Hand-over note, growers' machinery cooperative, steep vineyards

They hire machines out to small growers and can no longer find drivers for summer leaf work. They want a tracked vineyard carrier that drives itself along the rows, with a leaf remover on its nose. They would take 20 a year.

**The rows**
- Slopes reach 30% and the soil is soft. Average ground pressure is to stay below 30 kPa with a person aboard.
- On the way between plots it may be 900 mm wide. Hail nets limit the height to 2.0 m and headlands the length to 3.5 m, at any tool height.
- It must weigh under 1,000 kg for their trailer.

**The work**
- Clear leaves from 0.5 to 1.0 m above the ground, on either side, without turning the machine round. Grapes must not be cut.
- Trellis wire and canes up to 8 mm thick will get caught, and must pass without damage.
- Travel at 4 km/h or more, and work four hours between refills.
- One person (1000 N) must be able to ride on it between plots, with a stop button in reach.

**Safety**
- It must stop by itself for people in its way.
- Wherever leaves come out, openings must meet ISO 13857.

**Fits with**
- Their driving software runs on a 12 V computer of 220 × 150 × 60 mm. The computer and its control electronics must come off in one piece for the winter, without opening a cable.

**Conditions**
Dust, mud, sulphur spray and sticky sap; it is hosed down every evening.

**Price**
They will pay about 60,000 euros each. We are a small farm-machinery fabricator. At this volume there is no money for moulds or casting patterns, and four people do all the assembly.

---

**What the ground and the slope ask**

I allow 850 kg for the machine. With the 1000 N rider that is 9.34 kN. A 30% slope takes 0.287 of it, 2.7 kN, and soft ground perhaps another tenth, so the tracks must pull about 3.6 kN.

For ground pressure I try stock rubber tracks with 1011 mm between the sprocket and idler axes. At 150 mm wide they give 9340 / (2 × 150 × 1011) = 31 kPa, which is too much. At 180 mm they give 26 kPa. Set 540 mm apart, they are 720 mm over the outside, and the tanks can stand above them.

Battery drive is tempting. But the leaf remover will take about 7 kW and driving about 1 kW, so 10 kW with losses. Four hours is 40 kWh, close to 300 kg of battery at 0.14 kWh/kg. That breaks both the mass and the price. I take an 18 kW diesel and send its power round in oil, because nearly every movement sits where a shaft cannot easily reach.

Each track has its own 8 cm³ pump section, which delivers about 21 l/min at 3000 rpm, and a 200 cm³ wheel motor. That gives 105 rpm. The sprocket moves 11 × 72 = 792 mm a turn, so the speed is 5.0 km/h. Rated torque of 380 N·m on a 126 mm radius gives 3.0 kN a side, 6.0 kN in all against the 3.6 needed. The hub is cupped over the motor's nose, so the track pulls in line with the end of that nose and not beyond it.

Driving forward at the 470 N·m peak puts 3.7 kN in the upper run, and twice that, 7.5 kN, on the idler. If its spring gave way there, the track would slacken just when it pulls hardest. So the spring, 156 N/mm, is caged 50 mm short at 7.8 kN. It is to yield only when a stone gets in, and reaches 12.5 kN after 30 mm. But 4% in hand covers neither its tolerance nor the track's own tension: more preload must be worked out. A separate M20 screw sets the sag.

**One head for two sides**

Knives would cut grapes. I let air draw the leaves against a pair of turning rollers, which pluck them. One roller is rubber-covered and driven. The other is grooved plastic, so that air passes through the nip, and turns by friction. Two springs press it on with about 410 N. It slides back to leave a 10 mm gap, so an 8 mm cane passes.

A head on each side would need no turning over, but would double the head's oil power to nearly 14 kW and leave 4 kW for driving. One head on a toothed ring turns through 180 degrees instead. About 105 kg turns with the ring; even 0.25 m off the axis that is 258 N·m, and the drive is rated at 300. Its worm is self-locking, so the head stays put without oil pressure.

For height, a single pivoting arm would tip the slot by 46.5 degrees over its travel. Two arms and top links make a parallelogram that keeps it within 6 degrees of upright. Below 12 degrees of lift the head would hide part of the front scanner's field and, turned over, with its gear cover 17 mm lower, up to nearly 14. So the lift cylinder's stroke ends at 15.5 degrees. With 580 mm arms moving from there to 62 degrees, the head rises 0.36 m, and the 390 mm slot sweeps from 0.40 to 1.14 m above the ground. Metre-long arms would make the machine over 3.5 m long at the lowest lift.

The lowest lift is also the hardest. I allow 165 kg for arm, swivel and head: 165 × 9.81 × 0.559 = 905 N·m. The 40/22 cylinder pulls there on its shortest lever, 107 mm. At 150 bar and 92% it gives 877 × 15 × 0.92 = 12.1 kN, or 1300 N·m. A second cylinder swings the head 20 degrees to either side to follow the row.

**Making twenty a year**

The price and the lack of patterns settle the construction: flat plates, laser-cut, folded and welded. The frame sides are 8 mm S355 and drop over two 80 × 60 × 5 cross tubes that join the track beams. The head's casing and fan wheel are welded from stainless 304, since sap and sulphur would soon get under paint. The roller housings are milled from aluminium flat bar, to save weight at the nose.

Pins are turned from 42CrMo4, hardened and ground. The idlers run on the track's steel cores, so their treads are induction-hardened. The track rollers run on rubber and stay soft. One ball bearing, 6205, serves all track rollers, idlers and plucking rollers, twenty in all. Engine, pumps, motors, cylinders, valves and guide wheels are bought.

The rider stands on a perforated tread in a tube rim. With 1000 N at the rear edge and all on one side, a 32 × 3 tube would see 240,000 / 1815 = 132 MPa, which S235 bears, but a 2 g bump makes that 264. So the rim is 40 × 4 tube, which sees 480,000 / 3710 = 129 MPa in that bump.

**Hoses, wires and the box on top**

Oil for arm and tool goes out and back through eight quick couplers at the foot of a hoop. Most of the hoses arch over the arm. Those to the head hang in a loop 1.05 m long, of which turning over uses 0.8 m.

The computer, relays and valve driver sit on a damped tray in a box above the engine. Fourteen plugs, two bolts and two hand knobs free it. The hoop carries camera, satellite antenna and ultrasonic sensors. A laser scanner at each end watches for people.

**Putting it together and keeping it going**

The track beams are welded to the cross tubes while these are open all round, and the frame sides follow. Idlers, rollers and caged springs are built on the bench. Then come tracks, tanks, the power pack lowered in as one, and the hoop with its valves. Arm, ring and head follow.

In service, the sag screw is reached through a window in the track beam, the tanks drain behind the tracks, and pulp is hosed from the head through a covered 50 mm port.

**Check against the brief**

- Width: met, about 785 mm of 900 with the head straight; the air intake's rain cap sticks out furthest.
- Height: met, 1.76 m of 2.0 over the antenna.
- Length: met, about 3.1 m of 3.5 at the lowest lift, even with the head swung.
- Mass: to be tested; 850 kg is an estimate.
- Ground pressure: 26 kPa at that mass, to be confirmed by weighing.
- Slope: the pull is there; grip and tipping, with the head low and far out, are to be worked out, then tested.
- Speed: met, 5.0 km/h against 4.
- Four hours: to be tested. The tank holds 18 l, enough for nearly six hours at 10 kW but only about three at full power; a mean above 14 kW needs a larger tank.
- Leaf band: the slot reaches all of it, but is 390 mm high, so the full 0.5 m takes two passes, which the growers must still accept.
- Both sides: met, by turning the head 180 degrees.
- Uncut grapes: to be tested, with the air flow.
- Wire and 8 mm canes: the gap is there; damage is to be tested.
- Rider: the 40 mm rim bears him, at 129 MPa of 235, and a stop button is on the box's rear wall in front of him; the rim's welds and bolted feet are still to be worked out.
- Leaf outlet: met. Four 4 mm vanes leave slots of (110 − 16) / 5 = 18.8 mm, 148 mm from the fan, where 120 is asked. Even a 15 mm gap below the vanes would join the slots into one opening 110 mm wide, where 850 is asked, so they reach the chute's floor. Clogging is to be tested.
- Stopping for people: to be tested; the braking distance must first be worked out against the 0.9 m field.
- Computer and removable electronics: met; its 220 × 150 × 60 mm fit, and every lead unplugs.
- Hosing down, dust, mud, sulphur and sap: to be tested.
- Price, and twenty a year by four people: not costed; parts and assembly hours must be added up. Flat plates, one bearing size and bought hydraulics serve it.

Some weak spots stay open. Full drive and the head together want more than 18 kW, so the controller cuts the drive pumps' stroke when the engine droops. The rollers lie only 5 mm behind the slot's face, because they must reach the leaves; there only the stops protect people, not distance, for in the row no scanner watches that side. The plot must be closed to people while the rollers turn, and a sign on either side of the head says so. The growers haven't agreed to that yet; failing it, the slot needs a sensor of its own. If the scanners ignore anything thinner than 70 mm, they may miss a small child's leg. I set their filter finer, until tests show that it sees one, though canes may then stop the machine more often. The fan has no brake and coasts; it needs one if it runs on for long. In 5 mm plate, the folded channels that carry the ring's wheels might see 330 MPa in a 2 g bump, by my estimate, close to the yield of S355. To stay under 355 / 1.5 = 237 MPa they are folded from 8 mm, in a cold-forming S355. That makes their section at least 1.42 times as strong: 330 / 1.42 = 232 MPa. The margin is thin and rests on a guess: load and weld stresses must be worked out, and the channels are the first thing I want to test.

The sums still owed and the tests of the filter, of stopping and of these channels hold up the release.

design.py (build123d, millimetres) builds the pieces and their assembly, and ends with product, the parts list, where each made piece names the folder of its shop programs. Its other words: bodies: what moves as one, the first standing still; joins: how the copies of a body hold; joints: a tree, each at 0 in the pose drawn; stops: copies that meet at the end of a range; loops: pins that close a linkage; couples: gears, screws, belts and cables; followers: pushed along until they touch; rolls: how it runs on the floor; springs: their two ends; cables: drawn only; order: each copy with the way it comes from, and how far; show: about six seconds of the product at work; along: threaded on before the wire is fixed; carries: the load of its use; yearly: how many are made in a year; spec: the ratings, loads, sizes and flows of such a product; drives: what moves each axis; tools: tool points with their payload. Part 1 of 7:

FILE: design.py
"""Autonomous tracked vineyard carrier with a suction and roller leaf remover. Front is -x, left is -y."""

import math

from build123d import *


X, Y, Z = Vector(1, 0, 0), Vector(0, 1, 0), Vector(0, 0, 1)
SIDES = {"left": -1, "right": 1}
CLEAR = {3: 3.4, 4: 4.5, 6: 6.6, 8: 9, 10: 11, 12: 13.5, 16: 17.5}  # ISO 273 clearance holes
PITCH = {3: 0.5, 4: 0.7, 6: 1, 8: 1.25, 10: 1.5, 12: 1.75, 16: 2, 20: 2.5}
LEAD_IN, PLATE_BEND, SLIDING_WALL = 0.8, 8, 4.5  # the inside radius in 6 mm plate; the wall of a tube that takes the next smaller one
EDGE_BREAK = 0.3  # on the cut edges that a hand meets: drawn where it is brushed by hand; where the router mills it, the solid leaves it out
CENTRE_HOLE = (4.6, 4)  # 60 degrees, across and deep
RUN = 0.05  # play of a pin in its bush, taken off the pin
CUT_PLAY, WELD_PLAY = 0.6, 0.4  # of a laser-cut hole round a seat that is bolted, and round one that is welded in
END_PLAY, SHIM_T = 0.8, 1  # in a welded fork or round a hollow section; between two weldments
BEARING_BORE, BEARING_D, BEARING_W, BEARING_SHOULDER, BEARING_LIP = 25, 52, 15, 31, 45  # 6205-2RS C3
TIGHT = 0.02  # interference of a bearing in its N7 seat, and of a key in its P9 seat
BEARING_SEAT, BEARING_SHAFT = BEARING_D - TIGHT, BEARING_BORE + 0.01  # N7 and k5
SHAFT_SEAL_D, SHAFT_SEAL_W, SEALED_SEAT = 32, 7, BEARING_W + 8  # DIN 3760 AS, outside each bearing of the track units
BUSH = {25: (32, 20, 39, 3.5), 20: (26, 15, 32, 3)}  # ISO 2795, by bore: outside, length, flange, its thickness
CIRCLIP = {16: (15.2, 1, 3.7), 20: (19, 1.2, 4), 25: (23.9, 1.2, 4.4)}  # DIN 471, by shaft: groove, thickness, lug
KEY = {16: (5, 5, 16, 3), 25: (8, 7, 20, 4), 35: (10, 8, 56, 5)}  # DIN 6885, by shaft: width, height, length, depth in it
CLINCH = {4: (5.4, 7.9, 2), 6: (8.75, 11, 4)}  # clinch nuts, by thread: hole, body, height
WELD_NUT = {8: (14, 6.5), 10: (17, 8)}  # DIN 928, by thread: square, height
SUNK_HEAD = 2.24  # ISO 10642: the head and its countersink, over the thread
# ISO 228 G threads: outside, boss, hole behind the boss, bore of the union
PIPE = {"1/4": (13.16, 22, 14, 7), "3/8": (16.66, 27, 17, 10), "1/2": (20.96, 32, 22, 12), "1": (33.25, 45, 34, 25)}
# BS 5200 adapters and hose ends, by thread: the hose's bore, the nut's flats and height, the ferrule and its length
HOSE_END = {"1/4": (6, 19, 18, 20, 30), "3/8": (10, 22, 19, 24.5, 34), "1/2": (12, 27, 21, 28, 36)}
STUD_L, ADAPTER_HEX, NIPPLE_L, PORT_DEEP = 12, 8, 12, 14
CRUSH_D, CRUSH_WALL, CRUSH_HOLE = 20, 3.5, 20.5  # welded in where a bolt crosses a hollow section


def polar(radius, angle, about=(0, 0)):
    return about[0] + radius * math.cos(math.radians(angle)), about[1] + radius * math.sin(math.radians(angle))


# Tracks
TRACK_Y, TRACK_W, TRACK_PITCH, TRACK_LINKS = 270, 180, 72, 38
CORD_IN, CORD_OUT, LUG_H = 6, 18, 20  # rubber inside and outside the cords, height of the tread
HORN_Y, HORN_W, HORN_H, TRACK_SLOT, CORE_D = 25, 18, 24, 26, 22
CORD_Z = CORD_OUT + LUG_H
SPROCKET_TEETH, SPROCKET_T, SPROCKET_TIP, SPROCKET_SEAT, SPROCKET_FLANK = 11, 20, 150, 12, 30
SPROCKET_R = SPROCKET_TEETH * TRACK_PITCH / (2 * math.pi)
SPROCKET = (-500, CORD_Z + SPROCKET_R)
IDLER_R, IDLER_RIM, IDLER_HUB_D, IDLER_HUB_W = 95, 28, 68, 58
IDLER = (511, CORD_Z + CORD_IN + IDLER_R)
TRACK_SPAN = IDLER[0] - SPROCKET[0]
TRACK_SLOPE = 2 * math.degrees(math.atan((SPROCKET[1] - IDLER[1]) / TRACK_SPAN))
ROLLER_D, ROLLER_W, WAIST_D, WAIST_W, ROLLER_BORE = 104, 136, 46, 80, 34
ROLLER_X, ROLLER_Z = (-215, 97, 367), CORD_Z + CORD_IN + ROLLER_D / 2
AXLE_TAP, SEAT_TAP, ARM_TAP, HUB_TAP, GUIDE_TAP, TAP_RUN_OUT = 32, 26, 25, 24, 22, 6  # threads' depths
AXLE_PLAY, SADDLE_D, SADDLE_T = 0.4, 70, 3  # an axle goes into its fork with this play, which its bolts draw shut

# Track beams and tensioners
BEAM_W, INNER_T, OUTER_T, BEAM_Z, BEAM_TOP_T = 144, 12, 8, 208, 6
BEAM_X, PLATE_LOW, PLATE_REAR = (-320, 290), 76, 567  # the outer plate's end clears the track with the idler at full recoil
INNER_Y, OUTER_Y = TRACK_Y - BEAM_W / 2, TRACK_Y + BEAM_W / 2
BOSS_D, BOSS_T = 56, 6
ACCESS, ACCESS_SIZE, ACCESS_T, ACCESS_SCREWS, ACCESS_WINDOW = (-230, 175), (136, 98), 3, 116, (94, 82)
LASHING = (318, 150)
RAM_X, RAM_Z, RAM_W, RAM_H, RAM_TRAVEL = (157, 405), 164, 60, 40, 30
GUIDE_X, GUIDE_T, GUIDE_PLAY, BULKHEAD_LOW = (195, 425), 20, 0.5, 124  # for the ram, and for the fork's legs
FORK_T, FORK_Z = 10, (RAM_Z - 14, RAM_Z + RAM_H / 2)
SCREW_WALL_X, SCREW_WALL_T, TENSION_SCREW_L = -186, 20, 110
# The spring is caged at 7.8 kN, above the 7.5 kN that peak drive puts on the idler, and gives 12.5 kN at its stop: 614 MPa, static by EN 13906
SPRING_D, SPRING_WIRE, SPRING_COILS, SPRING_FITTED, SPRING_FREE = 80, 15, 12, 265, 315
SEAT_T, SEAT_SPIGOT, SEAT_H, SEAT_POCKET, CUP_H, CUP_BORE, CUP_RECESS = 10, 48, 50, 6, 70, 32, 4
SEAT_X = RAM_X[0] - SPRING_FITTED - 2 * SEAT_T
CAGE_D, CAGE_WALL, CAGE_L, CAGE_SCREW_L = 22, 2.5, RAM_X[0] - CUP_H + SEAT_T - SEAT_X - SEAT_H, 200
TOP_GUIDE_L, TOP_GUIDE_T, TOP_GUIDE_SCREWS = 240, 20, (-80, 80)

# Track drives, measured outward from the motor's flange
MOTOR_SPIGOT, MOTOR_PCD, MOTOR_FLANGE_T, MOTOR_BACK, MOTOR_NOSE, MOTOR_SHAFT = 125, 160, 16, 165, 72, 35
HUB_SEAT, HUB_FLOOR, HUB_FACE = 74, 136, 152
HUB_D, HUB_NECK, HUB_SPIGOT, HUB_CAVITY, HUB_RECESS, HUB_PCD = 220, 170, 120, 106, 186, 146
HUB_FLANGE = BEAM_W / 2 + SPROCKET_T / 2
HUB_BACK, HUB_DRUM, HUB_KEY, HUB_CAP_D, HUB_CAP_T = HUB_FLANGE - 14, HUB_FLANGE + 28, 104, 64, 8
PICKUP_AT = -60
BRIDGE, BRIDGE_T = [(-432, 262), (-536, 262), (-598, 200), (-598, 130)], 6  # it ties both motor plates together
SCANNER_Z, SCANNER_SCREWS, SCANNER_LEAD, LEAD_HOLE = (172, 264), 124, (170, 272), 20  # on the bridge and on the rear plate
FENDER_Y, FENDER_REACH, FENDER_H, FENDER_BEND = 85, 122, 32, 12
SOUNDER, SOUNDER_SIZE = (120, 272), (50, 36, 40)

# Frame
FRAME_Y, FRAME_T, FRAME_LOW, FRAME_REAR, REAR_T, PAN_T = 170, 8, 120, 790, 10, 3
NOSE = [(-540, BRIDGE[0][1]), (-684, 440), (-684, 514)]
BELLY = [(-400, FRAME_LOW), (640, FRAME_LOW), (FRAME_REAR, 250)]
CROSS_X, CROSS_Z, CROSS_W, CROSS_H, CROSS_WALL = (-300, 360), 170, 80, 60, 5
SHELF_Z, SHELF_T, SHELF_Y, STEP_X = 355, 10, (105, 345), 20
RIB_X = (61, 400, 720)
DECK_Z, DECK_T, DECK_Y, DECK_LOW, DECK_FRONT = 520, 6, 220, 465, -690
REAR_X = FRAME_REAR + REAR_T

# Platform
PLATFORM_Z, TREAD_T, PLATFORM_TUBE, PLATFORM_WALL, PLATFORM_BEND, PLATFORM_FOOT_T = 325, 3, 40, 4, 80, 10
PLATFORM_PLAN = [(REAR_X + PLATFORM_FOOT_T, 275), (910, 275), (1032, 135)]
PLATFORM_AXIS = PLATFORM_Z - TREAD_T - PLATFORM_TUBE / 2
PLATFORM_BOLTS = [(318, 282), (318, 326)]
TREAD_HOLE, TREAD_PITCH, TREAD_NOTCH = 16, 30, (-10, 60)
PLATFORM_LUG_Y, PLATFORM_LUG_TOP, PLATFORM_LUG_T = (58, 104), 380, 6

# Engine, pumps, cooling and exhaust
CRANK_Z, FAN_Z, BELT_X = 400, 600, 618
CRANK_PULLEY, FAN_PULLEY, ALTERNATOR_PULLEY, BELT_DATUM, BELT_WEDGE = 120, 100, 70, 8.5, 40  # ISO 4183 section Z
ALTERNATOR, ALTERNATOR_EARS, ALTERNATOR_SWING, BRACKET_X = (140, 575), [(140, 505), (140, 640)], 12, 590  # it swings on its lower ear
MOUNTS = [(x, y) for x in (162, 560, 735) for y in (-135, 135)]  # under the bell housing, the engine and the radiator
ENGINE_X, BELL_X, MOUNT_D, MOUNT_H, SUMP_PLUG = 215, 150, 50, 30, 500
SAE_A_SPIGOT, SAE_A_BOLTS, BELL_PCD = 82.55, 106.4, 250  # SAE J744 A
RADIATOR_X, RADIATOR_Y, RADIATOR_TOP, STEADIES = (690, 780), 195, 815, [(-100, 797), (100, 797)]
COWL_X, COWL_D, FAN_GUARD_T, FAN_GUARD_BOLTS, FAN_HUB = 645, 340, 2, (320, 320), 70
SHAKE = 18  # room between what shakes with the engine and what does not
ENGINE_REAR, BELT_GUARD_Y, BELT_GUARD_R, BELT_GUARD_BOLTS, BELT_Z = 600, 72, 50, (176, 60), (CRANK_Z + FAN_Z) / 2
BELT_GUARD_X, ALTERNATOR_GUARD = (ENGINE_REAR + 2 * FAN_GUARD_T, 633), [(0.5, 672), (194, 672), (194, 540), (50, 328), (0.5, 328)]
EXHAUST_D, EXHAUST_WALL, EXHAUST_BEND, EXHAUST_Y, EXHAUST_Z, OUTLET = 38, 2, 57, -262, 443, (250, -125, 580)
OUTLET_BOLTS, OUTLET_FLANGE_T, OUTLET_TILT, LAGGING_T = 68, 8, -45, 8
BELLOWS_X, SLEEVE_X, CUFF, CUFF_D, SILENCER_BOLT = (-130, -20), (-408, -290), 25, 48, (-254, 404)
EXHAUST_PATH = [(OUTLET[0] - 2, *OUTLET[1:]), (155, *OUTLET[1:]), (35, EXHAUST_Y, EXHAUST_Z), (BELLOWS_X[1] - CUFF, EXHAUST_Y, EXHAUST_Z)]
SHROUD = [(-FRAME_Y, 385), (-262, 385), (-302, 422), (-302, 460), (-282, 480), (-238, 480)]
SHROUD_X, SHROUD_T = (-700, -410), 3
TAIL_D, TAIL_TURN, TAIL_L, TAIL_OUT = 34, 45, 20, 45  # the silencer's tail is turned down and outward, away from the head's hoses
CLEANER, CLEANER_D, CLEANER_X, CLEANER_BOLTS, STACK = (-255, 735), 116, (310, 550), [(486, -332), (520, -332)], (398, -333)

# Tanks and battery
TANK_Y, TANK_T, TANK_FLOOR_T, TANK_FOOT_Y, TANK_BOLT_Y = (215, 355), 3, 6, 165, 190
TANK_Z, TANK_BOLT_X = SHELF_Z + TANK_FLOOR_T, (230, 510, 755)
OIL_X, OIL_TOP, HUMP_X, HUMP_TOP, HUMP_R = (195, 785), 638, (540, 575), 735, 90
POCKET_W, FILLER_X, GAUGE_Z, LEVEL_Z = 82, 48, 615, 560
BREATHER = (596, 716)  # in the hump's top front corner, which stays in air on a 30% slope either way
HATCH, HATCH_D, HATCH_HOLE, HATCH_PCD, HATCH_RING_T, HATCH_GASKET_T, HATCH_T = (618, 495), 185, 130, 160, 10, 2, 6
SUCTION, OIL_RETURN, DRAIN, BOSS_H = (340, 450), (600, 560), (755, 280), 15  # the tanks drain behind the tracks
LEAK_PORTS = [(-245, 395), (-270, 540)]  # in the oil tank's front, for the pump cases and for the tool
FUEL_X, FUEL_TOP, FUEL_NECK, FUEL_PORTS = (480, 805), 785, (768, 312), [(615, 392), (510, 710)]  # feed and return
PAD_SIZE, PAD_T = 26, 15
FUEL_FILTER_Z, FUEL_FILTER_BOLTS, FUEL_HEAD, FUEL_HEAD_PORTS = 750, 104, (90, 72, 32), (32, 68)  # on the fuel tank's front
LIFT_PUMP, LIFT_PUMP_D = (453, 120, 605), 40
HEADER, HEADER_SIZE, HEADER_BOLTS, HEADER_NECK, EAR_T = (600, 320), (140, 70, 90), 180, (44, 18), 8  # on the fuel tank's roof
PANEL_W, PANEL_Z, PANEL_T, PANEL_SLOTS, PANEL_SCREWS = 104, (372, 762), 2, (5, 20, 48, 66, 558), (386, 738)
BATTERY, BATTERY_SIZE, STRAP_SPAN, STRAP_T, ISOLATOR = (290, 263), (242, 175, 190), 296, 2, (60, 222)  # L2 case

# Hoop, rack and grille
HOOP_X, HOOP_Y, HOOP_TOP, HOOP_TUBE, HOOP_WALL = 65, 320, 1742, 40, 4
SOCKET_TUBE, SOCKET_TOP, SOCKET_BOLTS = 50, 545, (400, 515)
SOCKET_MOUTH = (*[SOCKET_TUBE - 2 * SLIDING_WALL] * 2, SLIDING_WALL / 2, 2)  # bore, corner and lead-in
HOOP_REAR, HOOP_FRONT, HOOP_IN = HOOP_X + HOOP_TUBE / 2, HOOP_X - HOOP_TUBE / 2, HOOP_Y - HOOP_TUBE / 2
RAIL_Z, RAIL_Y, RAIL_REAR, RAIL_D, RAIL_WALL, RAIL_BEND = 844, 260, 775, 30, 2.5, 45
CRADLE_X, CRADLE_W, CRADLE_T, CRADLE_TOP, CRADLE_BOLT, CRADLE_PAD_T = (195, 705), 50, 6, 965, 940, 20
GRILLE_Y, GRILLE_Z, GRILLE_T, GRILLE_BOLTS, TAB_BOLTS = 200, (326, 826), 4, [(-150, 339), (150, 339)], [(-140, 808), (140, 808)]
VALVE_PLATE_T, VALVE_PLATE_LOW, BANK_Y, BANK_Z = 6, 660, (-290, 40), 720
BANK_BOLTS, BANK_LEAD = [(y, BANK_Z + z) for y in (-275, 25) for z in (-34, 34)], (20, 790)
RELIEFS = [(34, 700), (62, 664), (32, 630)]  # in the bank's left end
COUPLER_Y, HEAD_COUPLERS = [-240, -204, -168, -132, -92, -48, -8, 26], (4, 5)
FUSE_BOX, FUSE_BOX_SIZE = (180, 785), (150, 60, 45)
FILTER_Y, FILTER_Z, FILTER_HALF, RETURN_X = (120, 225), 720, 38, 41
BANK_X, CAMERA_SCREWS = HOOP_X + 9, (55, 80)
CAMERA_Y, GNSS_Y, SONAR_Z, SONAR_SCREWS, AERIAL_Z, AERIAL_CLAMPS = 127, -63, 1100, (-32, 32), (1232, 1420, 1704), (1296, 1347, 1404)
POST_TIES, BAR_TIE = [(-1, 1515), (1, 1375), (1, 1560)], -110

# Computer box
BOX_X, BOX_Y, BOX_T, BOX_TOP = (105, 765), 255, 2, 1074
BOX_Z = RAIL_Z + RAIL_D / 2 + CRADLE_T
LID_Z, LID_SKIRT, LID_LAP, LID_FRONT, LID_LIP, SEAL_T = 1080, 32, 6, 95, 30, 6
HINGE, HINGE_Y, HINGE_SCREW_Z, HINGE_SCREWS = (99, 1066), 150, 1040, 36
LOCK, STOP_BUTTON, HANDLE_W, HANDLE_Z, HANDLE_D, HANDLE_BEND = (-114, 1030), (150, 1000), 150, 1061, 8, 12
SIDE_BUTTON, BUTTON_HOLE = (280, 985), 22.3  # a second stop, in the box's right wall; IEC 60947-5-1 panel hole
KEEPER_W, HOOK_R, HOOK_OUT, HOOK_SPAN = 8, 22.5, 32, (155, 230)  # the lock's hook passes over the keeper, straight above its axis
STAY_Y, STAY_PINS, STAY_SHOULDER, STAY_LUG_T, STAY_BOSS_D = 222, [(199, 1065), (451, 1021)], 12, 12, 50  # on the lid and on the box
STAY_L, STAY_STROKE, STAY_TUBE, STAY_BODY, STAY_ROD = 385, 150, 18, 192, 8  # gas spring
CONNECTORS = {"TNC": (12.7, 0.907, 18, 16, 11.1, 0.907, 16), "M12": (16, 1.5, 20, 19, 12, 1, 20), "M23": (25, 1.5, 31, 30, 23, 1, 28)}
LEADS = {"aerial": "TNC", "left sonar": "M12", "GNSS": "TNC", "lift sensor": "M12", "swing sensor": "M12", "tool valve": "M12",
         "valve bank": "M23", "scanner": "M12", "fuse box": "M23", "supply": "M23", "camera": "M12", "right sonar": "M12",
         "rear scanner": "M12", "sounder": "M12"}
LEAD_PITCH, SOCKET_TAIL, SOCKET_FLANGE, PLUG_L = 40, 12, 4, 50
LEAD_ROWS = [(-220, 925, 12), (20, 975, 2)]  # where each row begins, and its count
LEAD_AT = dict(zip(LEADS, [(y + LEAD_PITCH * k, z) for y, z, count in LEAD_ROWS for k in range(count)]))
DAMPERS, DAMPER_H = [(x, y) for x in (260, 620) for y in (-185, 185)], 20
TRAY_X, TRAY_Y, TRAY_T = (170, 690), 205, 3
TRAY_Z = BOX_Z + BOX_T + DAMPER_H + TRAY_T
UNITS = {  # middle and size of each unit on the tray
    "Computer": ((540, -80), (220, 150, 60)),
    "Converter": ((600, 110), (110, 80, 40)),
    "Safety relay": ((450, 172), (100, 45, 75)),
    "Scanner relay": ((450, 112), (100, 45, 75)),
    "Inertial unit": ((460, 50), (50, 50, 25)),
    "Radio receiver": ((310, -120), (100, 70, 30)),
}
TERMINAL_X, VALVE_TERMINALS, SUPPLY_TERMINAL, BUS_TERMINAL = 50, (-59, -10, 51), 65, -65  # on the board
BOARD, BOARD_SIZE, BOARD_T, BOARD_R, STANDOFF_H = (290, 50), (120, 180), 1.6, 3, 10
BOARD_HOLES = [(-55, y) for y in (-85, -36, 16, 85)] + [(55, y) for y in (-85, -45, 45, 85)]  # beside each terminal

# Lift: a parallelogram with a cylinder across it
BASE_X, BASE_Z, BASE_T, BASE_LOW = (-685, -40), 570, 6, 470
BASE_BOLT_X, BASE_BOLT_Z = (-618, -521, -301, -171), 492
BASE_RIB_X, BASE_TONGUE, BASE_PLAY = (-670, -55), (-380, -330), 0.5
TABLE_X, TABLE_Y, TABLE_T = (-640, -170), 205, 12
TABLE_Z = BASE_Z + TABLE_T
FOOT, ARM_L, ARM_W, ARM_T, ARM_Y, ARM_ANGLE, LIFT_RANGE = (-365, 622), 580, 70, 20, 180, 56, (15.5, 62)
AXLE_D, AXLE_SOCKET, FOOT_LUG_Y, FOOT_LUG_T = 45, 30, 165, 12
AXLE_Y = ARM_Y - BUSH[25][3] - 0.5
ARM_PIN_L = AXLE_SOCKET + ARM_Y + ARM_T + 0.5 - AXLE_Y
ARM_TUBE_AT, ARM_TUBE, ARM_TUBE_WALL, EYE_AT = 470, 50, 5, 400
LINK_OFFSET, LINK_ANGLE, LINK_W, LINK_T, LINK_Y = 155, 44, 48, 12, 30.5
CHEEK_Y, CHEEK_T = 27, 10
TOWER_FRONT, TOWER_RIB_T, TOWER_RIB_H, TOWER_RIB_END, TOWER_WALL_Y = 65, 12, 60, 25, 195
LINK_OUT = LINK_Y + LINK_T
ARM_TOP = polar(ARM_L, 180 - ARM_ANGLE, FOOT)
LINK_FOOT, LINK_TOP = polar(LINK_OFFSET, LINK_ANGLE, FOOT), polar(LINK_OFFSET, LINK_ANGLE, ARM_TOP)
LIFT_EYE = polar(EYE_AT, 180 - ARM_ANGLE, FOOT)
# Cylinders, whose stroke ends are the stops: bore, rod, tube, closed length, stroke, pin, widths of the rear and front eye,
# and from the rear pin both ports and the stroke sensor's socket
LIFT_CYLINDER = (40, 22, 50, 387, 110, 20, 54, 64, (46, 274, 90))
SWING_CYLINDER = (32, 20, 42, 261, 56, 16, 83, 49, (38, 160, 120))

# Tool carrier, measured from the middle of the ring's rear face, along the swivel axis
TOOL_PITCH, TOOL_PIVOT = 6, (250, 103)
TOOL = Pos(ARM_TOP[0], 0, ARM_TOP[1]) * Rot(0, -TOOL_PITCH, 0) * Pos(-TOOL_PIVOT[0], 0, -TOOL_PIVOT[1])
TOOL_LINK = polar(LINK_OFFSET, LINK_ANGLE - TOOL_PITCH, TOOL_PIVOT)
KING_X, KING_BLOCK, KING_H, KING_LUG_Z, KING_LUG_T, KING_FLAT, KEEPER_T, SWING_RANGE = 140, 60, 136, 72, 10, 13, 5, 20
SWING_Z, SWING_EYE, SWING_BASE = -107, (220, -15), (220, 275)
CHANNEL_X, CHANNEL_Y, CHANNEL_T, CHANNEL_H, YOKE_W = (195, 262), 300, 6, 96, 24
MAST_X, MAST, MAST_WALL, MAST_Z, SLEEVE, SLEEVE_TOP, MAST_BOLTS = 65, 50, 3, (-150, 515), 60, 190, (-25, 25)
BLOCK_Z, BLOCK_BOLTS, SOCKET_HOLE = (330, 440), (350, 420), 20
WHEEL_Y, WHEEL_Z, WHEEL_FLANGE, WHEEL_STAND, WHEEL_PLAY = 130, 97.5, 80, 8, 1.5
WHEEL_BEAM_H, WHEEL_BEAM_T, WHEEL_BEAM_Y, WHEEL_BEAM_DEEP, WHEEL_BEAM_BEND = 64, 8, 165, 70, 8  # cold-forming S355MC takes this bend
RING_MODULE, RING_TEETH, PINION_TEETH, RING_T, RING_BORE, BACKLASH = 5, 110, 17, 15, 380, 0.3
RING_EDGE = 4  # both edges of the bore are bevelled, and run in the wheels' 90 degree grooves
RING_TRACK = RING_BORE + RING_EDGE
WHEEL_D = RING_TRACK - 2 * math.hypot(WHEEL_Y, WHEEL_Z)
PINION_ANGLE, PINION_T, PINION_BORE, DRIVE_PLATE_X, DRIVE_PLATE_T, WORM_PCD = 36, 24, 25, 20, 8, 85
PINION = polar(RING_MODULE * (RING_TEETH + PINION_TEETH) / 2, PINION_ANGLE)
END_SWITCHES = [(210, 46), (226, 60)]  # radius and angle
DRIVE_PLATE_CORNER, PEG_D, PEG_L = (60, WHEEL_Z + WHEEL_BEAM_H / 2), 28, 26
PEGS = [(210, DRIVE_PLATE_CORNER[1] - PEG_D / 2), (PEG_D / 2 - DRIVE_PLATE_CORNER[0], -225)]  # each meets the drive plate at one end of the half turn
DISC_D, DISC_T, DISC_GAP, DISC_PCD = 520, 6, 10, 496
DISC_X = -RING_T - DISC_GAP - DISC_T

# Leaf remover, in the same measures
POST, POST_TUBE, POST_WALL, POST_CAP_T, POST_BOLT = (-222, -188), 60, 4, 10, 13
WEB_T, WEB_RIB_Z, MANIFOLD_HALF, MANIFOLD_BOLTS = 8, 130, 118, [(-140, -90), (-140, 90)]
# The manifold's ports and their threads: in its back to fan motor, drain and roller motor; below, pressure, return and drain
BACK_PORTS = [(-160, -60, "3/8"), (-120, -30, "3/8"), (-160, 0, "1/4"), (-120, 30, "3/8"), (-160, 60, "3/8")]
LOW_PORTS, WEB_HOLE, MANIFOLD_T = [(-110, "3/8"), (-140, "3/8"), (-170, "1/4")], 34, 38
BRACKET_Z, BRACKET_H, BRACKET_T, BRACKET_REACH, BRACKET_BOLT = (-284, 198), 88, 5, 140, (-292, 20)
HEAD_H, END_T, HEAD_FRONT, FACE_Y, GUARD_T = 292, 5, -790, -340, 2
GUARD_PLAN = [(-765, -312), (-705, FACE_Y), (-335, FACE_Y), (-262, -272)]
RIM_PLAN, RIM_D, RIM_WALL, RIM_BEND = [(-830, -300), (-740, -360), (-320, -360), (-178, -240)], 28, 2, 56
COVER_PLAN, COVER_H, COVER_T = [(-766, -164), (-766, -290), (-708, -340), (-331, -340), (-262, -282), (-262, -164)], 51.5, 1.5
SLOT_X, SLOT_H, DUCT_X = (-630, -465), 390, (-698, -356)
SCALLOPS, SCALLOP_PITCH, SCALLOP_W, SCALLOP_DEEP = 12, 32, 26, 15  # in the slot's front edge
INLET_Y, INLET_T, INLET_D = POST[1] - POST_TUBE / 2, 3, 220
GEAR_MODULE, GEAR_TEETH, GEAR_T, GEAR_BORE = 3, 25, 20, 16
# The rubber roller is geared to the motor and turns the grooved one by friction. That one slides: two springs press it 0.5 into the rubber
# with 410 N, take up wear, and let it open 10 for a wire or cane, at 690 N
PLUCK_D, NIP_SQUEEZE, NIP_OPEN, NIP_WEAR = 76, 0.5, 10.5, 1
NIP_SPRING_D, NIP_WIRE, NIP_COILS, NIP_PRELOAD, NIP_SCREW_L, NIP_WALL, NIP_BUTTON_T = 15, 2.5, 15, 15, 20, 10, 3
PLUCK_X, PLUCK_Y, PLUCK_H = [-514 + x for x in (NIP_SQUEEZE - PLUCK_D, 0, GEAR_MODULE * GEAR_TEETH)], -297, HEAD_H  # grooved, smooth, motor
GROOVES, GROOVE_PITCH, GROOVE_W, GROOVE_DEEP, SEGMENT_PITCH = 9, 16, 10, 17, 148
SEGMENT_L, SEGMENT_Z = SEGMENT_PITCH - 1, [SEGMENT_PITCH * (k - 1.5) for k in range(4)]  # the gaps take up the plastic's growth
GROOVED_SHAFT, SEGMENT_PIN_L, RUBBER_H = 32, 40, 2 * SEGMENT_PITCH
# The fan draws through the grooves at the nip, and round both rollers between the fingers of comb and lip
FINGER_W, FINGER_GAP, COMB_T, COMB_SPINE, LIP_SPINE = 6, 1, 3, 18, 6
ROLLER_CORE, ROLLER_WALL, CORE_BORE, JOURNAL_PLUG, JOURNAL_COLLAR, FLOAT = 50, 3, 45, 30, 3, 0.5  # FLOAT: at each end of a roller
HOUSING_T, HOUSING_W, HOUSING_X, COVER_SCREWS = 20, 80, (-190, 167), [(-172, 26), (156, 26)]
HOUSING_BOLTS, WASH_D, WASH_PCD, WASH_T = [(x, y) for x in (-145, 131) for y in (-26, 26)], 50, 68, 3
SLIDER, SLIDER_R, SLIDER_PLAY, ROLLER_SPIGOT = 60, 12, 0.5, 31.5  # the bearing blocks, and the roller motor's spigot
HEAD_OUT = HEAD_H + END_T
GEAR_Z = HEAD_OUT + HOUSING_T + 2
COMB_SCREWS, ROLLER_PORTS = [(PLUCK_X[0] - 22, z) for z in (-278, 278)], [(PLUCK_X[2] + x, 240) for x in (-17, 17)]
PORT_FACE, PORT_REACH, PORT_HOLE = 32, 55, 26  # long adapters bring the roller motor's ports out through the inlet plate
FAN_X, SCROLL_W, SCROLL_T, BACK_T, SCROLL_LUG, SCROLL_LUG_T = -476, 110, 2, 4, 20, 8
VOLUTE, CHUTE_Z, DEFLECTOR = (182, 192, 205, 245), -50, 70  # from the fan's axis forward, up, back and down, into the chute
DEFLECTOR_NECK = 1  # the deflector's bend begins clear of the plate's edge
VANES, VANE_T, VANE_ROOT, VANE_TIP = 4, 4, 120, 12
BACK_Y = INLET_Y + INLET_T + SCROLL_W
IMPELLER_D, IMPELLER_T, IMPELLER_GAP, IMPELLER_HUB, IMPELLER_HUB_H, BLADES, BLADE_H, BLADE_ROOT = 340, 3, 7, 60, 26, 6, 90, 20
FAN_BOLTS, FAN_PAD, FAN_PAD_T, FAN_SPIGOT, FAN_CONE, FAN_TAPER = (72, 96), (104, 128), 10, 36.5, 17.4, 1 / 8  # group 2 flange and shaft
FAN_SEAT, FAN_BEARING, FAN_STUD = FAN_PAD_T + BACK_T + IMPELLER_GAP, 40, 20
SIGN_D, SIGN_T = 80, 0.5


# Shapes that several pieces share

def span(x0, x1, y0, y1):
    """A rectangle between its edges."""
    with BuildSketch() as sketch:
        with Locations(((x0 + x1) / 2, (y0 + y1) / 2)):
            Rectangle(abs(x1 - x0), abs(y1 - y0))
    return sketch.sketch


def block(x, y, z, radius=0, axis=Axis.Z):
    """A block between its faces, with the edges along axis rounded."""
    with BuildPart() as part:
        extrude(Plane.XY.offset(min(z)) * span(*x, *y), abs(z[1] - z[0]))
        if radius:
            fillet(part.edges().filter_by(axis), radius)
    return part.part


def barrel(d, start, way, length):
    """A cylinder from start along way."""
    with BuildPart() as part:
        with BuildSketch(Plane(start, z_dir=way)):
            Circle(d / 2)
        extrude(amount=length)
    return part.part


def outline(*corners):
    """A polygon; a third number rounds that corner."""
    points = [corner[:2] for corner in corners]
    turning = sum(a[0] * b[1] - a[1] * b[0] for a, b in zip(points, points[1:] + points[:1]))
    with BuildSketch() as sketch:
        Polygon(*(points if turning > 0 else points[::-1]), align=None)
        for x, y, *radius in corners:
            if radius and radius[0]:
                fillet(sketch.vertices().sort_by_distance((x, y, 0))[0], radius[0])
    return sketch.sketch


def lobe(a, ra, b, rb):
    """Two circles and the tangents between them."""
    way = math.degrees(math.atan2(b[1] - a[1], b[0] - a[0]))
    spread = math.degrees(math.acos((ra - rb) / math.dist(a, b)))
    with BuildSketch() as sketch:
        with BuildLine():
            ThreePointArc(polar(ra, way + spread, a), polar(ra, way + 180, a), polar(ra, way - spread, a))
            Line(polar(ra, way - spread, a), polar(rb, way - spread, b))
            ThreePointArc(polar(rb, way - spread, b), polar(rb, way, b), polar(rb, way + spread, b))
            Line(polar(rb, way + spread, b), polar(ra, way + spread, a))
        make_face()
    return sketch.sketch


def round_wheels(*wheels):
    """The way of a belt round wheels (centre, radius) that follow each other anticlockwise."""
    pairs = list(zip(wheels, wheels[1:] + wheels[:1]))
    outward = [math.degrees(math.atan2(b[1] - a[1], b[0] - a[0]) - math.acos((ra - rb) / math.dist(a, b))) for (a, ra), (b, rb) in pairs]
    with BuildLine() as path:
        for ((a, ra), (b, rb)), this, after in zip(pairs, outward, outward[1:] + outward[:1]):
            Line(polar(ra, this, a), polar(rb, this, b))
            CenterArc(b, rb, this, (after - this) % 360)
    return path.wire()


def circles(d, *centres):
    with BuildSketch() as sketch:
        with Locations(*centres):
            Circle(d / 2)
    return sketch.sketch


def pattern(pcd, count, start=0, about=(0, 0)):
    return [polar(pcd / 2, start + 360 * k / count, about) for k in range(count)]


def corners(width, height, about=(0, 0)):
    return [(about[0] + x * width / 2, about[1] + y * height / 2) for x in (-1, 1) for y in (-1, 1)]


def plate(shape, thickness, *holes):
    """A flat plate, less its holes."""
    with BuildPart() as part:
        with BuildSketch():
            add(shape)
            for hole in holes:
                add(hole, mode=Mode.SUBTRACT)
        extrude(amount=thickness)
    return part.part


def folded(points, t, radius):
    """Section of a folded sheet: points follow one face, the metal lies to their left, radius is inside the bends."""
    ways = [(Vector(b[:2]) - Vector(a[:2])).normalized() for a, b in zip(points, points[1:])]
    near, far = [], []
    for point, before, after in zip(points, ways[:1] + ways, ways + ways[-1:]):
        turn, inside = before.cross(after).Z, (point[2:] or (radius,))[0]
        across = Z.cross(before + after) * (t / (1 + before.dot(after)))
        radii = (0, 0) if abs(turn) < 1e-6 else (inside + t, inside) if turn > 0 else (inside, inside + t)
        near.append((*point[:2], radii[0]))
        far.append((point[0] + across.X, point[1] + across.Y, radii[1]))
    return outline(*near, *far[::-1])


def flange(a, b, t, radius, leg, angle=90):
    """A flange folded up from the edge a to b of a plate that lies on z = 0, to the left of that edge."""
    a, b = Vector(a), Vector(b)
    along = (b - a).normalized()
    heel = (radius + t) * math.tan(math.radians(angle / 2))
    section = folded([(-1, 0), (heel, 0), polar(heel + leg, angle, (heel, 0))], t, radius)
    with BuildPart() as part:
        extrude(Plane(b, x_dir=along.cross(Z), z_dir=-along) * section, (b - a).length, dir=-along)
    return part.part


def brushed(piece, t, size):
    """A piece of sheet t thick, too large to tumble, with its cut edges broken by size; bolt holes and corner reliefs stay as cut."""
    through = lambda edge: edge.geom_type == GeomType.LINE and abs(edge.length - t) < 1e-3
    bolt_hole = lambda edge: edge.is_closed and edge.radius < CLEAR[12] / 2 + 0.1
    with BuildPart() as part:
        add(piece)
        cut = [face for face in part.faces() if any(map(through, face.edges())) and face.area < t * sum(edge.length for edge in face.edges())]
        if size:
            chamfer([edge for face in cut for edge in face.edges() if edge.length > 1 and not through(edge) and not bolt_hole(edge)], size)
    return part.part


def turned(*profile):
    """A piece of revolution about z from its (diameter, z) corners."""
    with BuildPart() as part:
        revolve(Plane.XZ * outline(*[(d / 2, z) for d, z in profile]), Axis.Z)
    return part.part


def square_tube(w, h, wall, z0, z1):
    with BuildPart() as part:
        with BuildSketch(Plane.XY.offset(z0)):
            RectangleRounded(w, h, 1.5 * wall)
            RectangleRounded(w - 2 * wall, h - 2 * wall, 0.5 * wall, mode=Mode.SUBTRACT)
        extrude(amount=z1 - z0)
    return part.part


def bent_tube(points, d, wall, radius):
    with BuildPart() as part:
        with BuildLine() as path:
            FilletPolyline(*points, radius=radius)
        with BuildSketch(Plane(points[0], z_dir=Vector(points[1]) - Vector(points[0]))):
            Circle(d / 2)
            if wall:
                Circle(d / 2 - wall, mode=Mode.SUBTRACT)
        sweep(path=path.wire())
    return part.part


def gear(module, teeth):
    """Involute teeth, 20 degrees, with a tooth on +x; below the base circle, the fillet that the hob's rounded tip leaves."""
    pitch, pressure, step, corner = module * teeth / 2, math.radians(20), 360 / teeth, 0.2 * module
    base, tip, root = pitch * math.cos(pressure), pitch + module, pitch - 1.25 * module
    land = math.pi * module / 4 - (pitch - root) * math.tan(pressure) + BACKLASH / 2 - corner * math.tan(math.pi / 4 - pressure / 2)
    involute = lambda r: math.tan(math.acos(base / r)) - math.acos(base / r)
    half = lambda r: math.degrees((math.pi * module / 2 - BACKLASH) / (2 * pitch) + involute(pitch) - involute(r))

    def traced(shift):
        centre = Vector(root + corner, shift)
        point = centre + (centre - X * pitch).normalized() * corner
        return point.length, step / 2 - math.degrees(math.atan2(point.Y, point.X) - (shift - land) / pitch)

    flank = [(r, half(r)) for r in [max(base, root) + (tip - max(base, root)) * f for f in (0, 0.15, 0.5, 1)]]
    curves = [flank] + [[*[traced(module * f) for f in (0, 0.6, 1.2)], flank[0]]] * (base > root)
    foot = curves[-1][0][1]
    with BuildLine() as tooth:
        for way in (-1, 1):
            for curve in curves:
                Spline(*[polar(r, way * angle) for r, angle in curve])
        ThreePointArc(polar(tip, -half(tip)), (tip, 0), polar(tip, half(tip)))
        ThreePointArc(polar(root, foot), polar(root, step / 2), polar(root, step - foot))
    return Face(Wire([edge.rotate(Axis.Z, step * k) for k in range(teeth) for edge in tooth.edges()]))


def keyway_top(d):
    return d / 2 + KEY[d][1] - KEY[d][3] + 0.3


def keyed_bore(d):
    """A bore with its DIN 6885 keyway toward +x."""
    with BuildSketch() as sketch:
        Circle(d / 2)
        add(span(0, keyway_top(d), -KEY[d][0] / 2, KEY[d][0] / 2))
    return sketch.sketch


def key_place(d, z):
    """Where the key of a shaft along z lies."""
    return Location(Plane((d / 2 - KEY[d][3], 0, z), x_dir=Z, z_dir=X))


def keyseat(d, z):
    with BuildPart() as part:
        with BuildSketch(Plane(key_place(d, z))):
            SlotOverall(KEY[d][2], KEY[d][0] - TIGHT)
        extrude(amount=KEY[d][1])
    return part.part


def clip_groove(d, z):
    """Corners of a DIN 471 groove that begins at z, for turned()."""
    groove, thickness, _ = CIRCLIP[d]
    return [(d - RUN, z), (groove, z), (groove, z + thickness + 0.1), (d - RUN, z + thickness + 0.1)]


def drilled(d, start, way, depth, thread=0):
    """A blind hole with the drill's point; with thread, tapped that deep and drilled on at the core size."""
    core = d - PITCH[d] if thread else d
    steps = [(d, 0), (d, thread), (core, thread)] if thread else [(d, 0)]
    return Plane(start, z_dir=way) * turned((0, 0), *steps, (core, depth), (0, depth + 0.3 * core))


def countersink(d, start, way):
    """A 90 degree cone, d across at start."""
    return Plane(start, z_dir=way) * turned((0, 0), (d, 0), (0, d / 2))


def mouth(w, h, radius, size):
    """The lead-in of a pocket w by h that begins on z = 0 and goes up."""
    with BuildPart() as part:
        with BuildSketch():
            RectangleRounded(w + 2 * size, h + 2 * size, radius + size)
        extrude(amount=size, taper=45)
    return part.part


def led_in(piece, d, way, *starts):
    """The piece with a lead-in on its bores of diameter d."""
    with BuildPart() as part:
        add(piece)
        add([countersink(d + 2 * LEAD_IN, start, way) for start in starts], mode=Mode.SUBTRACT)
    return part.part


# Track units

def track_place(s):
    """The place s along the cords, from under the sprocket forward; +y points out of the loop."""
    idler_r = IDLER_R + CORD_IN
    front, rear = SPROCKET_R * math.radians(180 + TRACK_SLOPE), idler_r * math.radians(180 - TRACK_SLOPE)
    s = s * (front + rear + 2 * TRACK_SPAN) / (TRACK_LINKS * TRACK_PITCH)
    if s < front:
        centre, radius, angle, run = SPROCKET, SPROCKET_R, 270 - math.degrees(s / SPROCKET_R), 0
    elif s < front + TRACK_SPAN:
        centre, radius, angle, run = SPROCKET, SPROCKET_R, 90 - TRACK_SLOPE, s - front
    elif s < front + TRACK_SPAN + rear:
        centre, radius, angle, run = IDLER, idler_r, 90 - TRACK_SLOPE - math.degrees((s - front - TRACK_SPAN) / idler_r), 0
    else:
        centre, radius, angle, run = IDLER, idler_r, 270, s - front - TRACK_SPAN - rear
    return Pos(*centre) * Rot(0, 0, angle - 90) * Pos(run, radius)


def make_track():
    thick = CORD_IN + CORD_OUT
    with BuildPart() as link:
        for way in (-1, 1):  # guide horns
            with BuildSketch(Plane.XY.offset(way * HORN_Y)):
                add(outline((-16, 2 - CORD_IN), (16, 2 - CORD_IN), (7, -CORD_IN - HORN_H), (-7, -CORD_IN - HORN_H)))
            extrude(amount=HORN_W / 2, both=True)
        add(barrel(CORE_D, (0, CORD_OUT - thick / 2, -HORN_Y), Z, 2 * HORN_Y))  # the steel core that the sprocket drives
    with BuildPart() as lug:
        with BuildSketch(Plane.ZX.offset(CORD_OUT - 4)):
            Rectangle(74, 48)
        with BuildSketch(Plane.ZX.offset(CORD_Z)):
            Rectangle(58, 24)
        loft()
    with BuildPart() as track:
        with BuildSketch(Plane.XY.offset(TRACK_SLOT / 2), Plane.XY.offset(-TRACK_W / 2)):
            add(lobe(SPROCKET, SPROCKET_R + CORD_OUT, IDLER, IDLER_R + thick))
            add(lobe(SPROCKET, SPROCKET_R - CORD_IN, IDLER, IDLER_R), mode=Mode.SUBTRACT)
        extrude(amount=(TRACK_W - TRACK_SLOT) / 2)
        add([track_place(TRACK_PITCH * k) * link.part for k in range(TRACK_LINKS)])
        add([track_place(TRACK_PITCH * k / 2) * Pos(0, 0, (-1) ** k * (TRACK_W + TRACK_SLOT) / 4) * lug.part for k in range(2 * TRACK_LINKS)])
    return track.part


def make_sprocket():
    seat = SPROCKET_R + (CORD_OUT - CORD_IN - CORE_D) / 2 - 0.1 + SPROCKET_SEAT
    gap = lobe((seat, 0), SPROCKET_SEAT, (seat + 40, 0), SPROCKET_SEAT + 40 * math.sin(math.radians(SPROCKET_FLANK)))
    with BuildPart() as part:
        with BuildSketch():
            Circle(SPROCKET_TIP)
            add([Rot(0, 0, 360 * k / SPROCKET_TEETH) * gap for k in range(SPROCKET_TEETH)], mode=Mode.SUBTRACT)
            Circle((HUB_SPIGOT + CUT_PLAY) / 2, mode=Mode.SUBTRACT)
            add(circles(CLEAR[10], *pattern(HUB_PCD, 6)), mode=Mode.SUBTRACT)
        extrude(amount=SPROCKET_T)
    return part.part


def make_hub():
    with BuildPart() as part:
        add(turned((HUB_CAVITY, HUB_BACK), (HUB_SPIGOT - 2, HUB_BACK), (HUB_SPIGOT, HUB_BACK + 1), (HUB_SPIGOT, HUB_FLANGE),
                   (HUB_NECK, HUB_FLANGE), (HUB_NECK, HUB_DRUM), (HUB_D, HUB_DRUM), (HUB_D, HUB_FACE - 3), (HUB_D - 6, HUB_FACE),
                   (HUB_RECESS + 8, HUB_FACE), (HUB_RECESS, HUB_FACE - 4), (HUB_RECESS, HUB_FLOOR), (MOTOR_SHAFT, HUB_FLOOR),
                   (MOTOR_SHAFT, HUB_SEAT + 1), (MOTOR_SHAFT + 2, HUB_SEAT), (HUB_CAVITY, HUB_SEAT)))
        extrude(keyed_bore(MOTOR_SHAFT), HUB_FACE, mode=Mode.SUBTRACT)
        add([drilled(10, (*at, HUB_FLANGE), Z, HUB_TAP + TAP_RUN_OUT, HUB_TAP) for at in pattern(HUB_PCD, 6)], mode=Mode.SUBTRACT)
    return part.part


def make_hub_cap():
    return plate(circles(HUB_CAP_D, (0, 0)), HUB_CAP_T, circles(CLEAR[12], (0, 0)))


def make_track_motor():
    with BuildPart() as part:
        with BuildSketch():
            RectangleRounded(140, 140, 14)
            add(circles(CLEAR[12], *pattern(MOTOR_PCD, 4, 45)), mode=Mode.SUBTRACT)
        extrude(amount=MOTOR_FLANGE_T)
        add(turned((0, -MOTOR_BACK), (110, -MOTOR_BACK), (116, 3 - MOTOR_BACK), (116, -INNER_T), (MOTOR_SPIGOT, -INNER_T),
                   (MOTOR_SPIGOT, 1), (100, 1), (100, MOTOR_NOSE - 4), (92, MOTOR_NOSE), (45.1, MOTOR_NOSE), (45.1, 20), (0, 20)))
        add(barrel(12, (-58, 0, PICKUP_AT), X, 18), mode=Mode.SUBTRACT)
    return part.part


def make_track_motor_shaft():
    with BuildPart() as part:
        add(turned((0, 20), (45, 20), (45, HUB_SEAT), (MOTOR_SHAFT, HUB_SEAT), (MOTOR_SHAFT, HUB_FLOOR - 3),
                   (MOTOR_SHAFT - 2, HUB_FLOOR - 2), (12, HUB_FLOOR - 2), (12, HUB_FLOOR - 30), (0, HUB_FLOOR - 30)))
        add(keyseat(MOTOR_SHAFT, HUB_KEY), mode=Mode.SUBTRACT)
    return part.part


def make_inner_plate(axle_hole=CLEAR[12]):
    with BuildSketch() as shape:
        add(lobe(SPROCKET, 107, (BEAM_X[0], 145), 75))
        add(outline((SPROCKET[0], 70), (460, 70, 20), (460, 220, 20), (BEAM_X[0], 220, 60), (BRIDGE[0][0] + 20, 270, 40), (SPROCKET[0], 270)))
    return plate(shape.sketch, INNER_T, circles(MOTOR_SPIGOT + CUT_PLAY, SPROCKET), circles(12, *pattern(MOTOR_PCD, 4, 45, SPROCKET)),
                 circles(axle_hole, *[(x, ROLLER_Z) for x in ROLLER_X]))

def make_outer_plate(axle_hole=CLEAR[12]):
    shape = outline((-300, PLATE_LOW, 8), (PLATE_REAR, PLATE_LOW, 63), (PLATE_REAR, 220, 80), (-318, 242, 8), (-347, 215, 6), (-303, 182, 20))
    with BuildSketch() as window:
        with Locations(ACCESS):
            RectangleRounded(*ACCESS_WINDOW, 10)
    return plate(shape, OUTER_T, window.sketch, circles(6, *pattern(ACCESS_SCREWS, 2, 0, ACCESS)),
                 circles(axle_hole, *[(x, ROLLER_Z) for x in ROLLER_X]))


def make_axle_boss():
    below = span(-BOSS_D, BOSS_D, -BOSS_D, PLATE_LOW - ROLLER_Z)
    return plate(circles(BOSS_D, (0, 0)), BOSS_T, below, circles(CLEAR[12], (0, 0)))


def make_axle_saddle():
    """A roller's axle is lifted into it, and it keeps soil off the seal."""
    half, low = (SHAFT_SEAL_D + WELD_PLAY) / 2, PLATE_LOW - ROLLER_Z
    slot = outline((-half, 0), (-half, low + 6), (-half - 4, low), (half + 4, low), (half, low + 6), (half, 0))
    return plate(circles(SADDLE_D, (0, 0)), SADDLE_T, span(-SADDLE_D, SADDLE_D, -SADDLE_D, low), circles(2 * half, (0, 0)), slot)


def make_access_cover():
    with BuildSketch() as shape:
        RectangleRounded(*ACCESS_SIZE, 6)
    return plate(shape.sketch, ACCESS_T, circles(CLEAR[6], *pattern(ACCESS_SCREWS, 2)))


def make_lashing_ring():
    """The ring is drawn as one with its saddle, lying flat"""
    with BuildPart() as part:
        with Locations((0, 0, 9)):
            Torus(34, 8)
        add(block((-18, 18), (18, 52), (0, 22), 6, Axis.X))
    return part.part


def make_beam_top():
    """Its underside lies on z = 0. The notch behind the access window lets a spanner swing 36 degrees."""
    half, window = BEAM_W / 2, ACCESS_WINDOW[0] / 2
    with BuildPart() as part:
        add(plate(span(*BEAM_X, -half, half), BEAM_TOP_T, circles(CLEAR[8], *[(x, 0) for x in TOP_GUIDE_SCREWS]),
                  *[span(ACCESS[0] - window, ACCESS[0] + window, way * (half - 22), way * half) for way in (-1, 1)]))
        add([countersink(8 * SUNK_HEAD, (x, 0, 0), Z) for x in TOP_GUIDE_SCREWS], mode=Mode.SUBTRACT)
    return part.part


def make_ram_guide():
    wide, high = RAM_W / 2 + GUIDE_PLAY, RAM_H / 2 + GUIDE_PLAY
    return plate(span(-BEAM_W / 2, BEAM_W / 2, BULKHEAD_LOW, BEAM_Z), GUIDE_T, span(-wide, wide, RAM_Z - high, RAM_Z + high))


def make_fork_guide():
    """It stands on a beam plate at x = 0, and forks round a leg of the idler's fork."""
    reach, low, top = (BEAM_W - RAM_W) / 2, FORK_Z[0] - GUIDE_PLAY, FORK_Z[1] + GUIDE_PLAY
    shape = outline((0, BULKHEAD_LOW), (reach, BULKHEAD_LOW, 6), (reach, BEAM_Z, 6), (0, BEAM_Z))
    return plate(shape, GUIDE_T, span(reach - FORK_T - GUIDE_PLAY, reach, low, top))


def make_screw_wall():
    """Its lower edge clears the front roller's treads."""
    half = [(BEAM_W / 2, BEAM_Z), (BEAM_W / 2, RAM_Z - 16), (WAIST_W / 2 - 4, RAM_Z - 16), (20, RAM_Z - 30)]
    return plate(outline(*half, *[(-y, z) for y, z in half[::-1]]), SCREW_WALL_T, circles(20, (0, RAM_Z)))


def make_top_guide():
    def under_track(x):
        touch = polar(IDLER_R, 90 - TRACK_SLOPE, IDLER)
        return touch[1] + (touch[0] - x) * math.tan(math.radians(TRACK_SLOPE)) - 0.3

    low, end = BEAM_Z + BEAM_TOP_T, TOP_GUIDE_L / 2
    with BuildPart() as part:
        extrude(outline((-end, low), (end, low), (end, under_track(end), 20), (-end, under_track(-end), 20)), TOP_GUIDE_T)
        add([drilled(8, (x, low, TOP_GUIDE_T / 2), Y, GUIDE_TAP + TAP_RUN_OUT, GUIDE_TAP) for x in TOP_GUIDE_SCREWS], mode=Mode.SUBTRACT)
    return part.part


def make_ram():
    return block((0, RAM_X[1] - RAM_X[0]), (-RAM_W / 2, RAM_W / 2), (-RAM_H / 2, RAM_H / 2))


def make_fork_leg():
    front, knee, (low, top) = GUIDE_X[0] + GUIDE_T + RAM_TRAVEL, GUIDE_X[1] + GUIDE_T + RAM_TRAVEL + 8, FORK_Z
    shape = outline((front, low), (knee, low, 6), (knee, IDLER[1] - 26, 20), (IDLER[0] + 26, IDLER[1] - 26, 20), (IDLER[0] + 26, top, 26), (front, top))
    return plate(shape, FORK_T, circles(CLEAR[12], IDLER))


def make_spring_seat():
    """The tension screw's tip stands in its pocket, and the cage screw holds in its spigot."""
    with BuildPart() as part:
        add(turned((20.5, 0), (SPRING_D, 0), (SPRING_D, SEAT_T), (SEAT_SPIGOT, SEAT_T), (SEAT_SPIGOT, SEAT_H - 2),
                   (SEAT_SPIGOT - 4, SEAT_H), (0, SEAT_H), (0, SEAT_POCKET), (20.5, SEAT_POCKET)))
        add(drilled(16, (0, 0, SEAT_H), -Z, SEAT_TAP + TAP_RUN_OUT, SEAT_TAP), mode=Mode.SUBTRACT)
    return part.part


CUP_MOUTH = round(math.hypot(RAM_W, RAM_H) + 0.4, 1)


def make_spring_cup():
    """It sits on the ram's end at z = 0; its floor slides on the cage tube, under the cage screw's washer."""
    floor, slide = CUP_H - SEAT_T, CAGE_D + GUIDE_PLAY
    return turned((CUP_MOUTH, -CUP_RECESS), (SPRING_D, -CUP_RECESS), (SPRING_D, SEAT_T), (SEAT_SPIGOT, SEAT_T), (SEAT_SPIGOT, CUP_H - 2),
                  (SEAT_SPIGOT - 4, CUP_H), (slide, CUP_H), (slide, floor), (CUP_BORE, floor), (CUP_BORE, 0), (CUP_MOUTH, 0))


def make_cage_tube():
    return make_spacer(CAGE_D, CAGE_D - 2 * CAGE_WALL, CAGE_L)


def make_recoil_spring():
    return plate(circles(SPRING_D, (0, 0)), SPRING_FITTED, circles(SPRING_D - 2 * SPRING_WIRE, (0, 0)))


def bearing_seat(end, bore):
    """Corners of the seat for a seal and a 6205 at z = end, from its mouth inward."""
    floor = end - SEALED_SEAT
    return [(BEARING_D + 2 * LEAD_IN, end), (BEARING_SEAT, end - LEAD_IN), (BEARING_SEAT, floor),
            (BEARING_LIP, floor), (BEARING_LIP, floor - 2), (bore, floor - 2)][:6 if bore < BEARING_LIP else 4]


def both_ends(half):
    """A profile and its mirror image in z = 0."""
    return half + [(d, -z) for d, z in half[::-1]]


def make_idler():
    rim, hub = IDLER_RIM / 2, IDLER_HUB_W / 2
    tread = 2 * IDLER_R + CORD_IN + CORD_OUT - CORE_D  # it runs on the track's cores
    return turned(*both_ends([(tread, rim - 3), (tread - 6, rim), (IDLER_HUB_D, rim), (IDLER_HUB_D, hub),
                              *bearing_seat(hub, BEARING_LIP)]))


def make_roller():
    end = ROLLER_W / 2
    return turned(*both_ends([(WAIST_D, WAIST_W / 2), (ROLLER_D, WAIST_W / 2), (ROLLER_D, end - 2), (ROLLER_D - 4, end),
                              *bearing_seat(end, ROLLER_BORE)]))


def axle(length, collar):
    end = length / 2
    return both_ends([(BEARING_SHOULDER, collar), (BEARING_SHAFT, collar), (BEARING_SHAFT, end - LEAD_IN), (BEARING_BORE - 2 * LEAD_IN, end), (0, end)])


def make_idler_axle():
    with BuildPart() as part:
        add(turned(*axle(RAM_W - AXLE_PLAY, IDLER_HUB_W / 2 - SEALED_SEAT)))
        Cylinder(6, RAM_W, mode=Mode.SUBTRACT)
    return part.part


def make_roller_axle():
    with BuildPart() as part:
        add(turned(*axle(BEAM_W - AXLE_PLAY, ROLLER_W / 2 - SEALED_SEAT)))
        add([drilled(12, Z * way * (BEAM_W - AXLE_PLAY) / 2, -Z * way, AXLE_TAP + TAP_RUN_OUT, AXLE_TAP) for way in (-1, 1)], mode=Mode.SUBTRACT)
    return part.part


def spacer_length(fork, hub):
    """From a bearing to its axle's end; the seal's lips run on it."""
    return (fork - AXLE_PLAY - hub) / 2 + SEALED_SEAT - BEARING_W


def make_motor_bridge(edge_break=EDGE_BREAK):
    """Its top is cut back between the frame sides, for the motors' hoses and pickups."""
    with BuildPart() as part:
        extrude(folded(BRIDGE, BRIDGE_T, PLATE_BEND), INNER_Y - INNER_T, both=True)
        add(block((SPROCKET[0] - 12, 0), (BRIDGE[0][1] - BRIDGE_T, BRIDGE[0][1]), (18 - FRAME_Y, FRAME_Y - 18), 6, Axis.Y), mode=Mode.SUBTRACT)
        add([barrel(6, (BRIDGE[-1][0], SCANNER_Z[0], way * SCANNER_SCREWS / 2), X, BRIDGE_T) for way in (-1, 1)], mode=Mode.SUBTRACT)
        add(barrel(LEAD_HOLE, (BRIDGE[-1][0], SCANNER_LEAD[0], 0), X, BRIDGE_T), mode=Mode.SUBTRACT)
    return brushed(part.part, BRIDGE_T, edge_break)
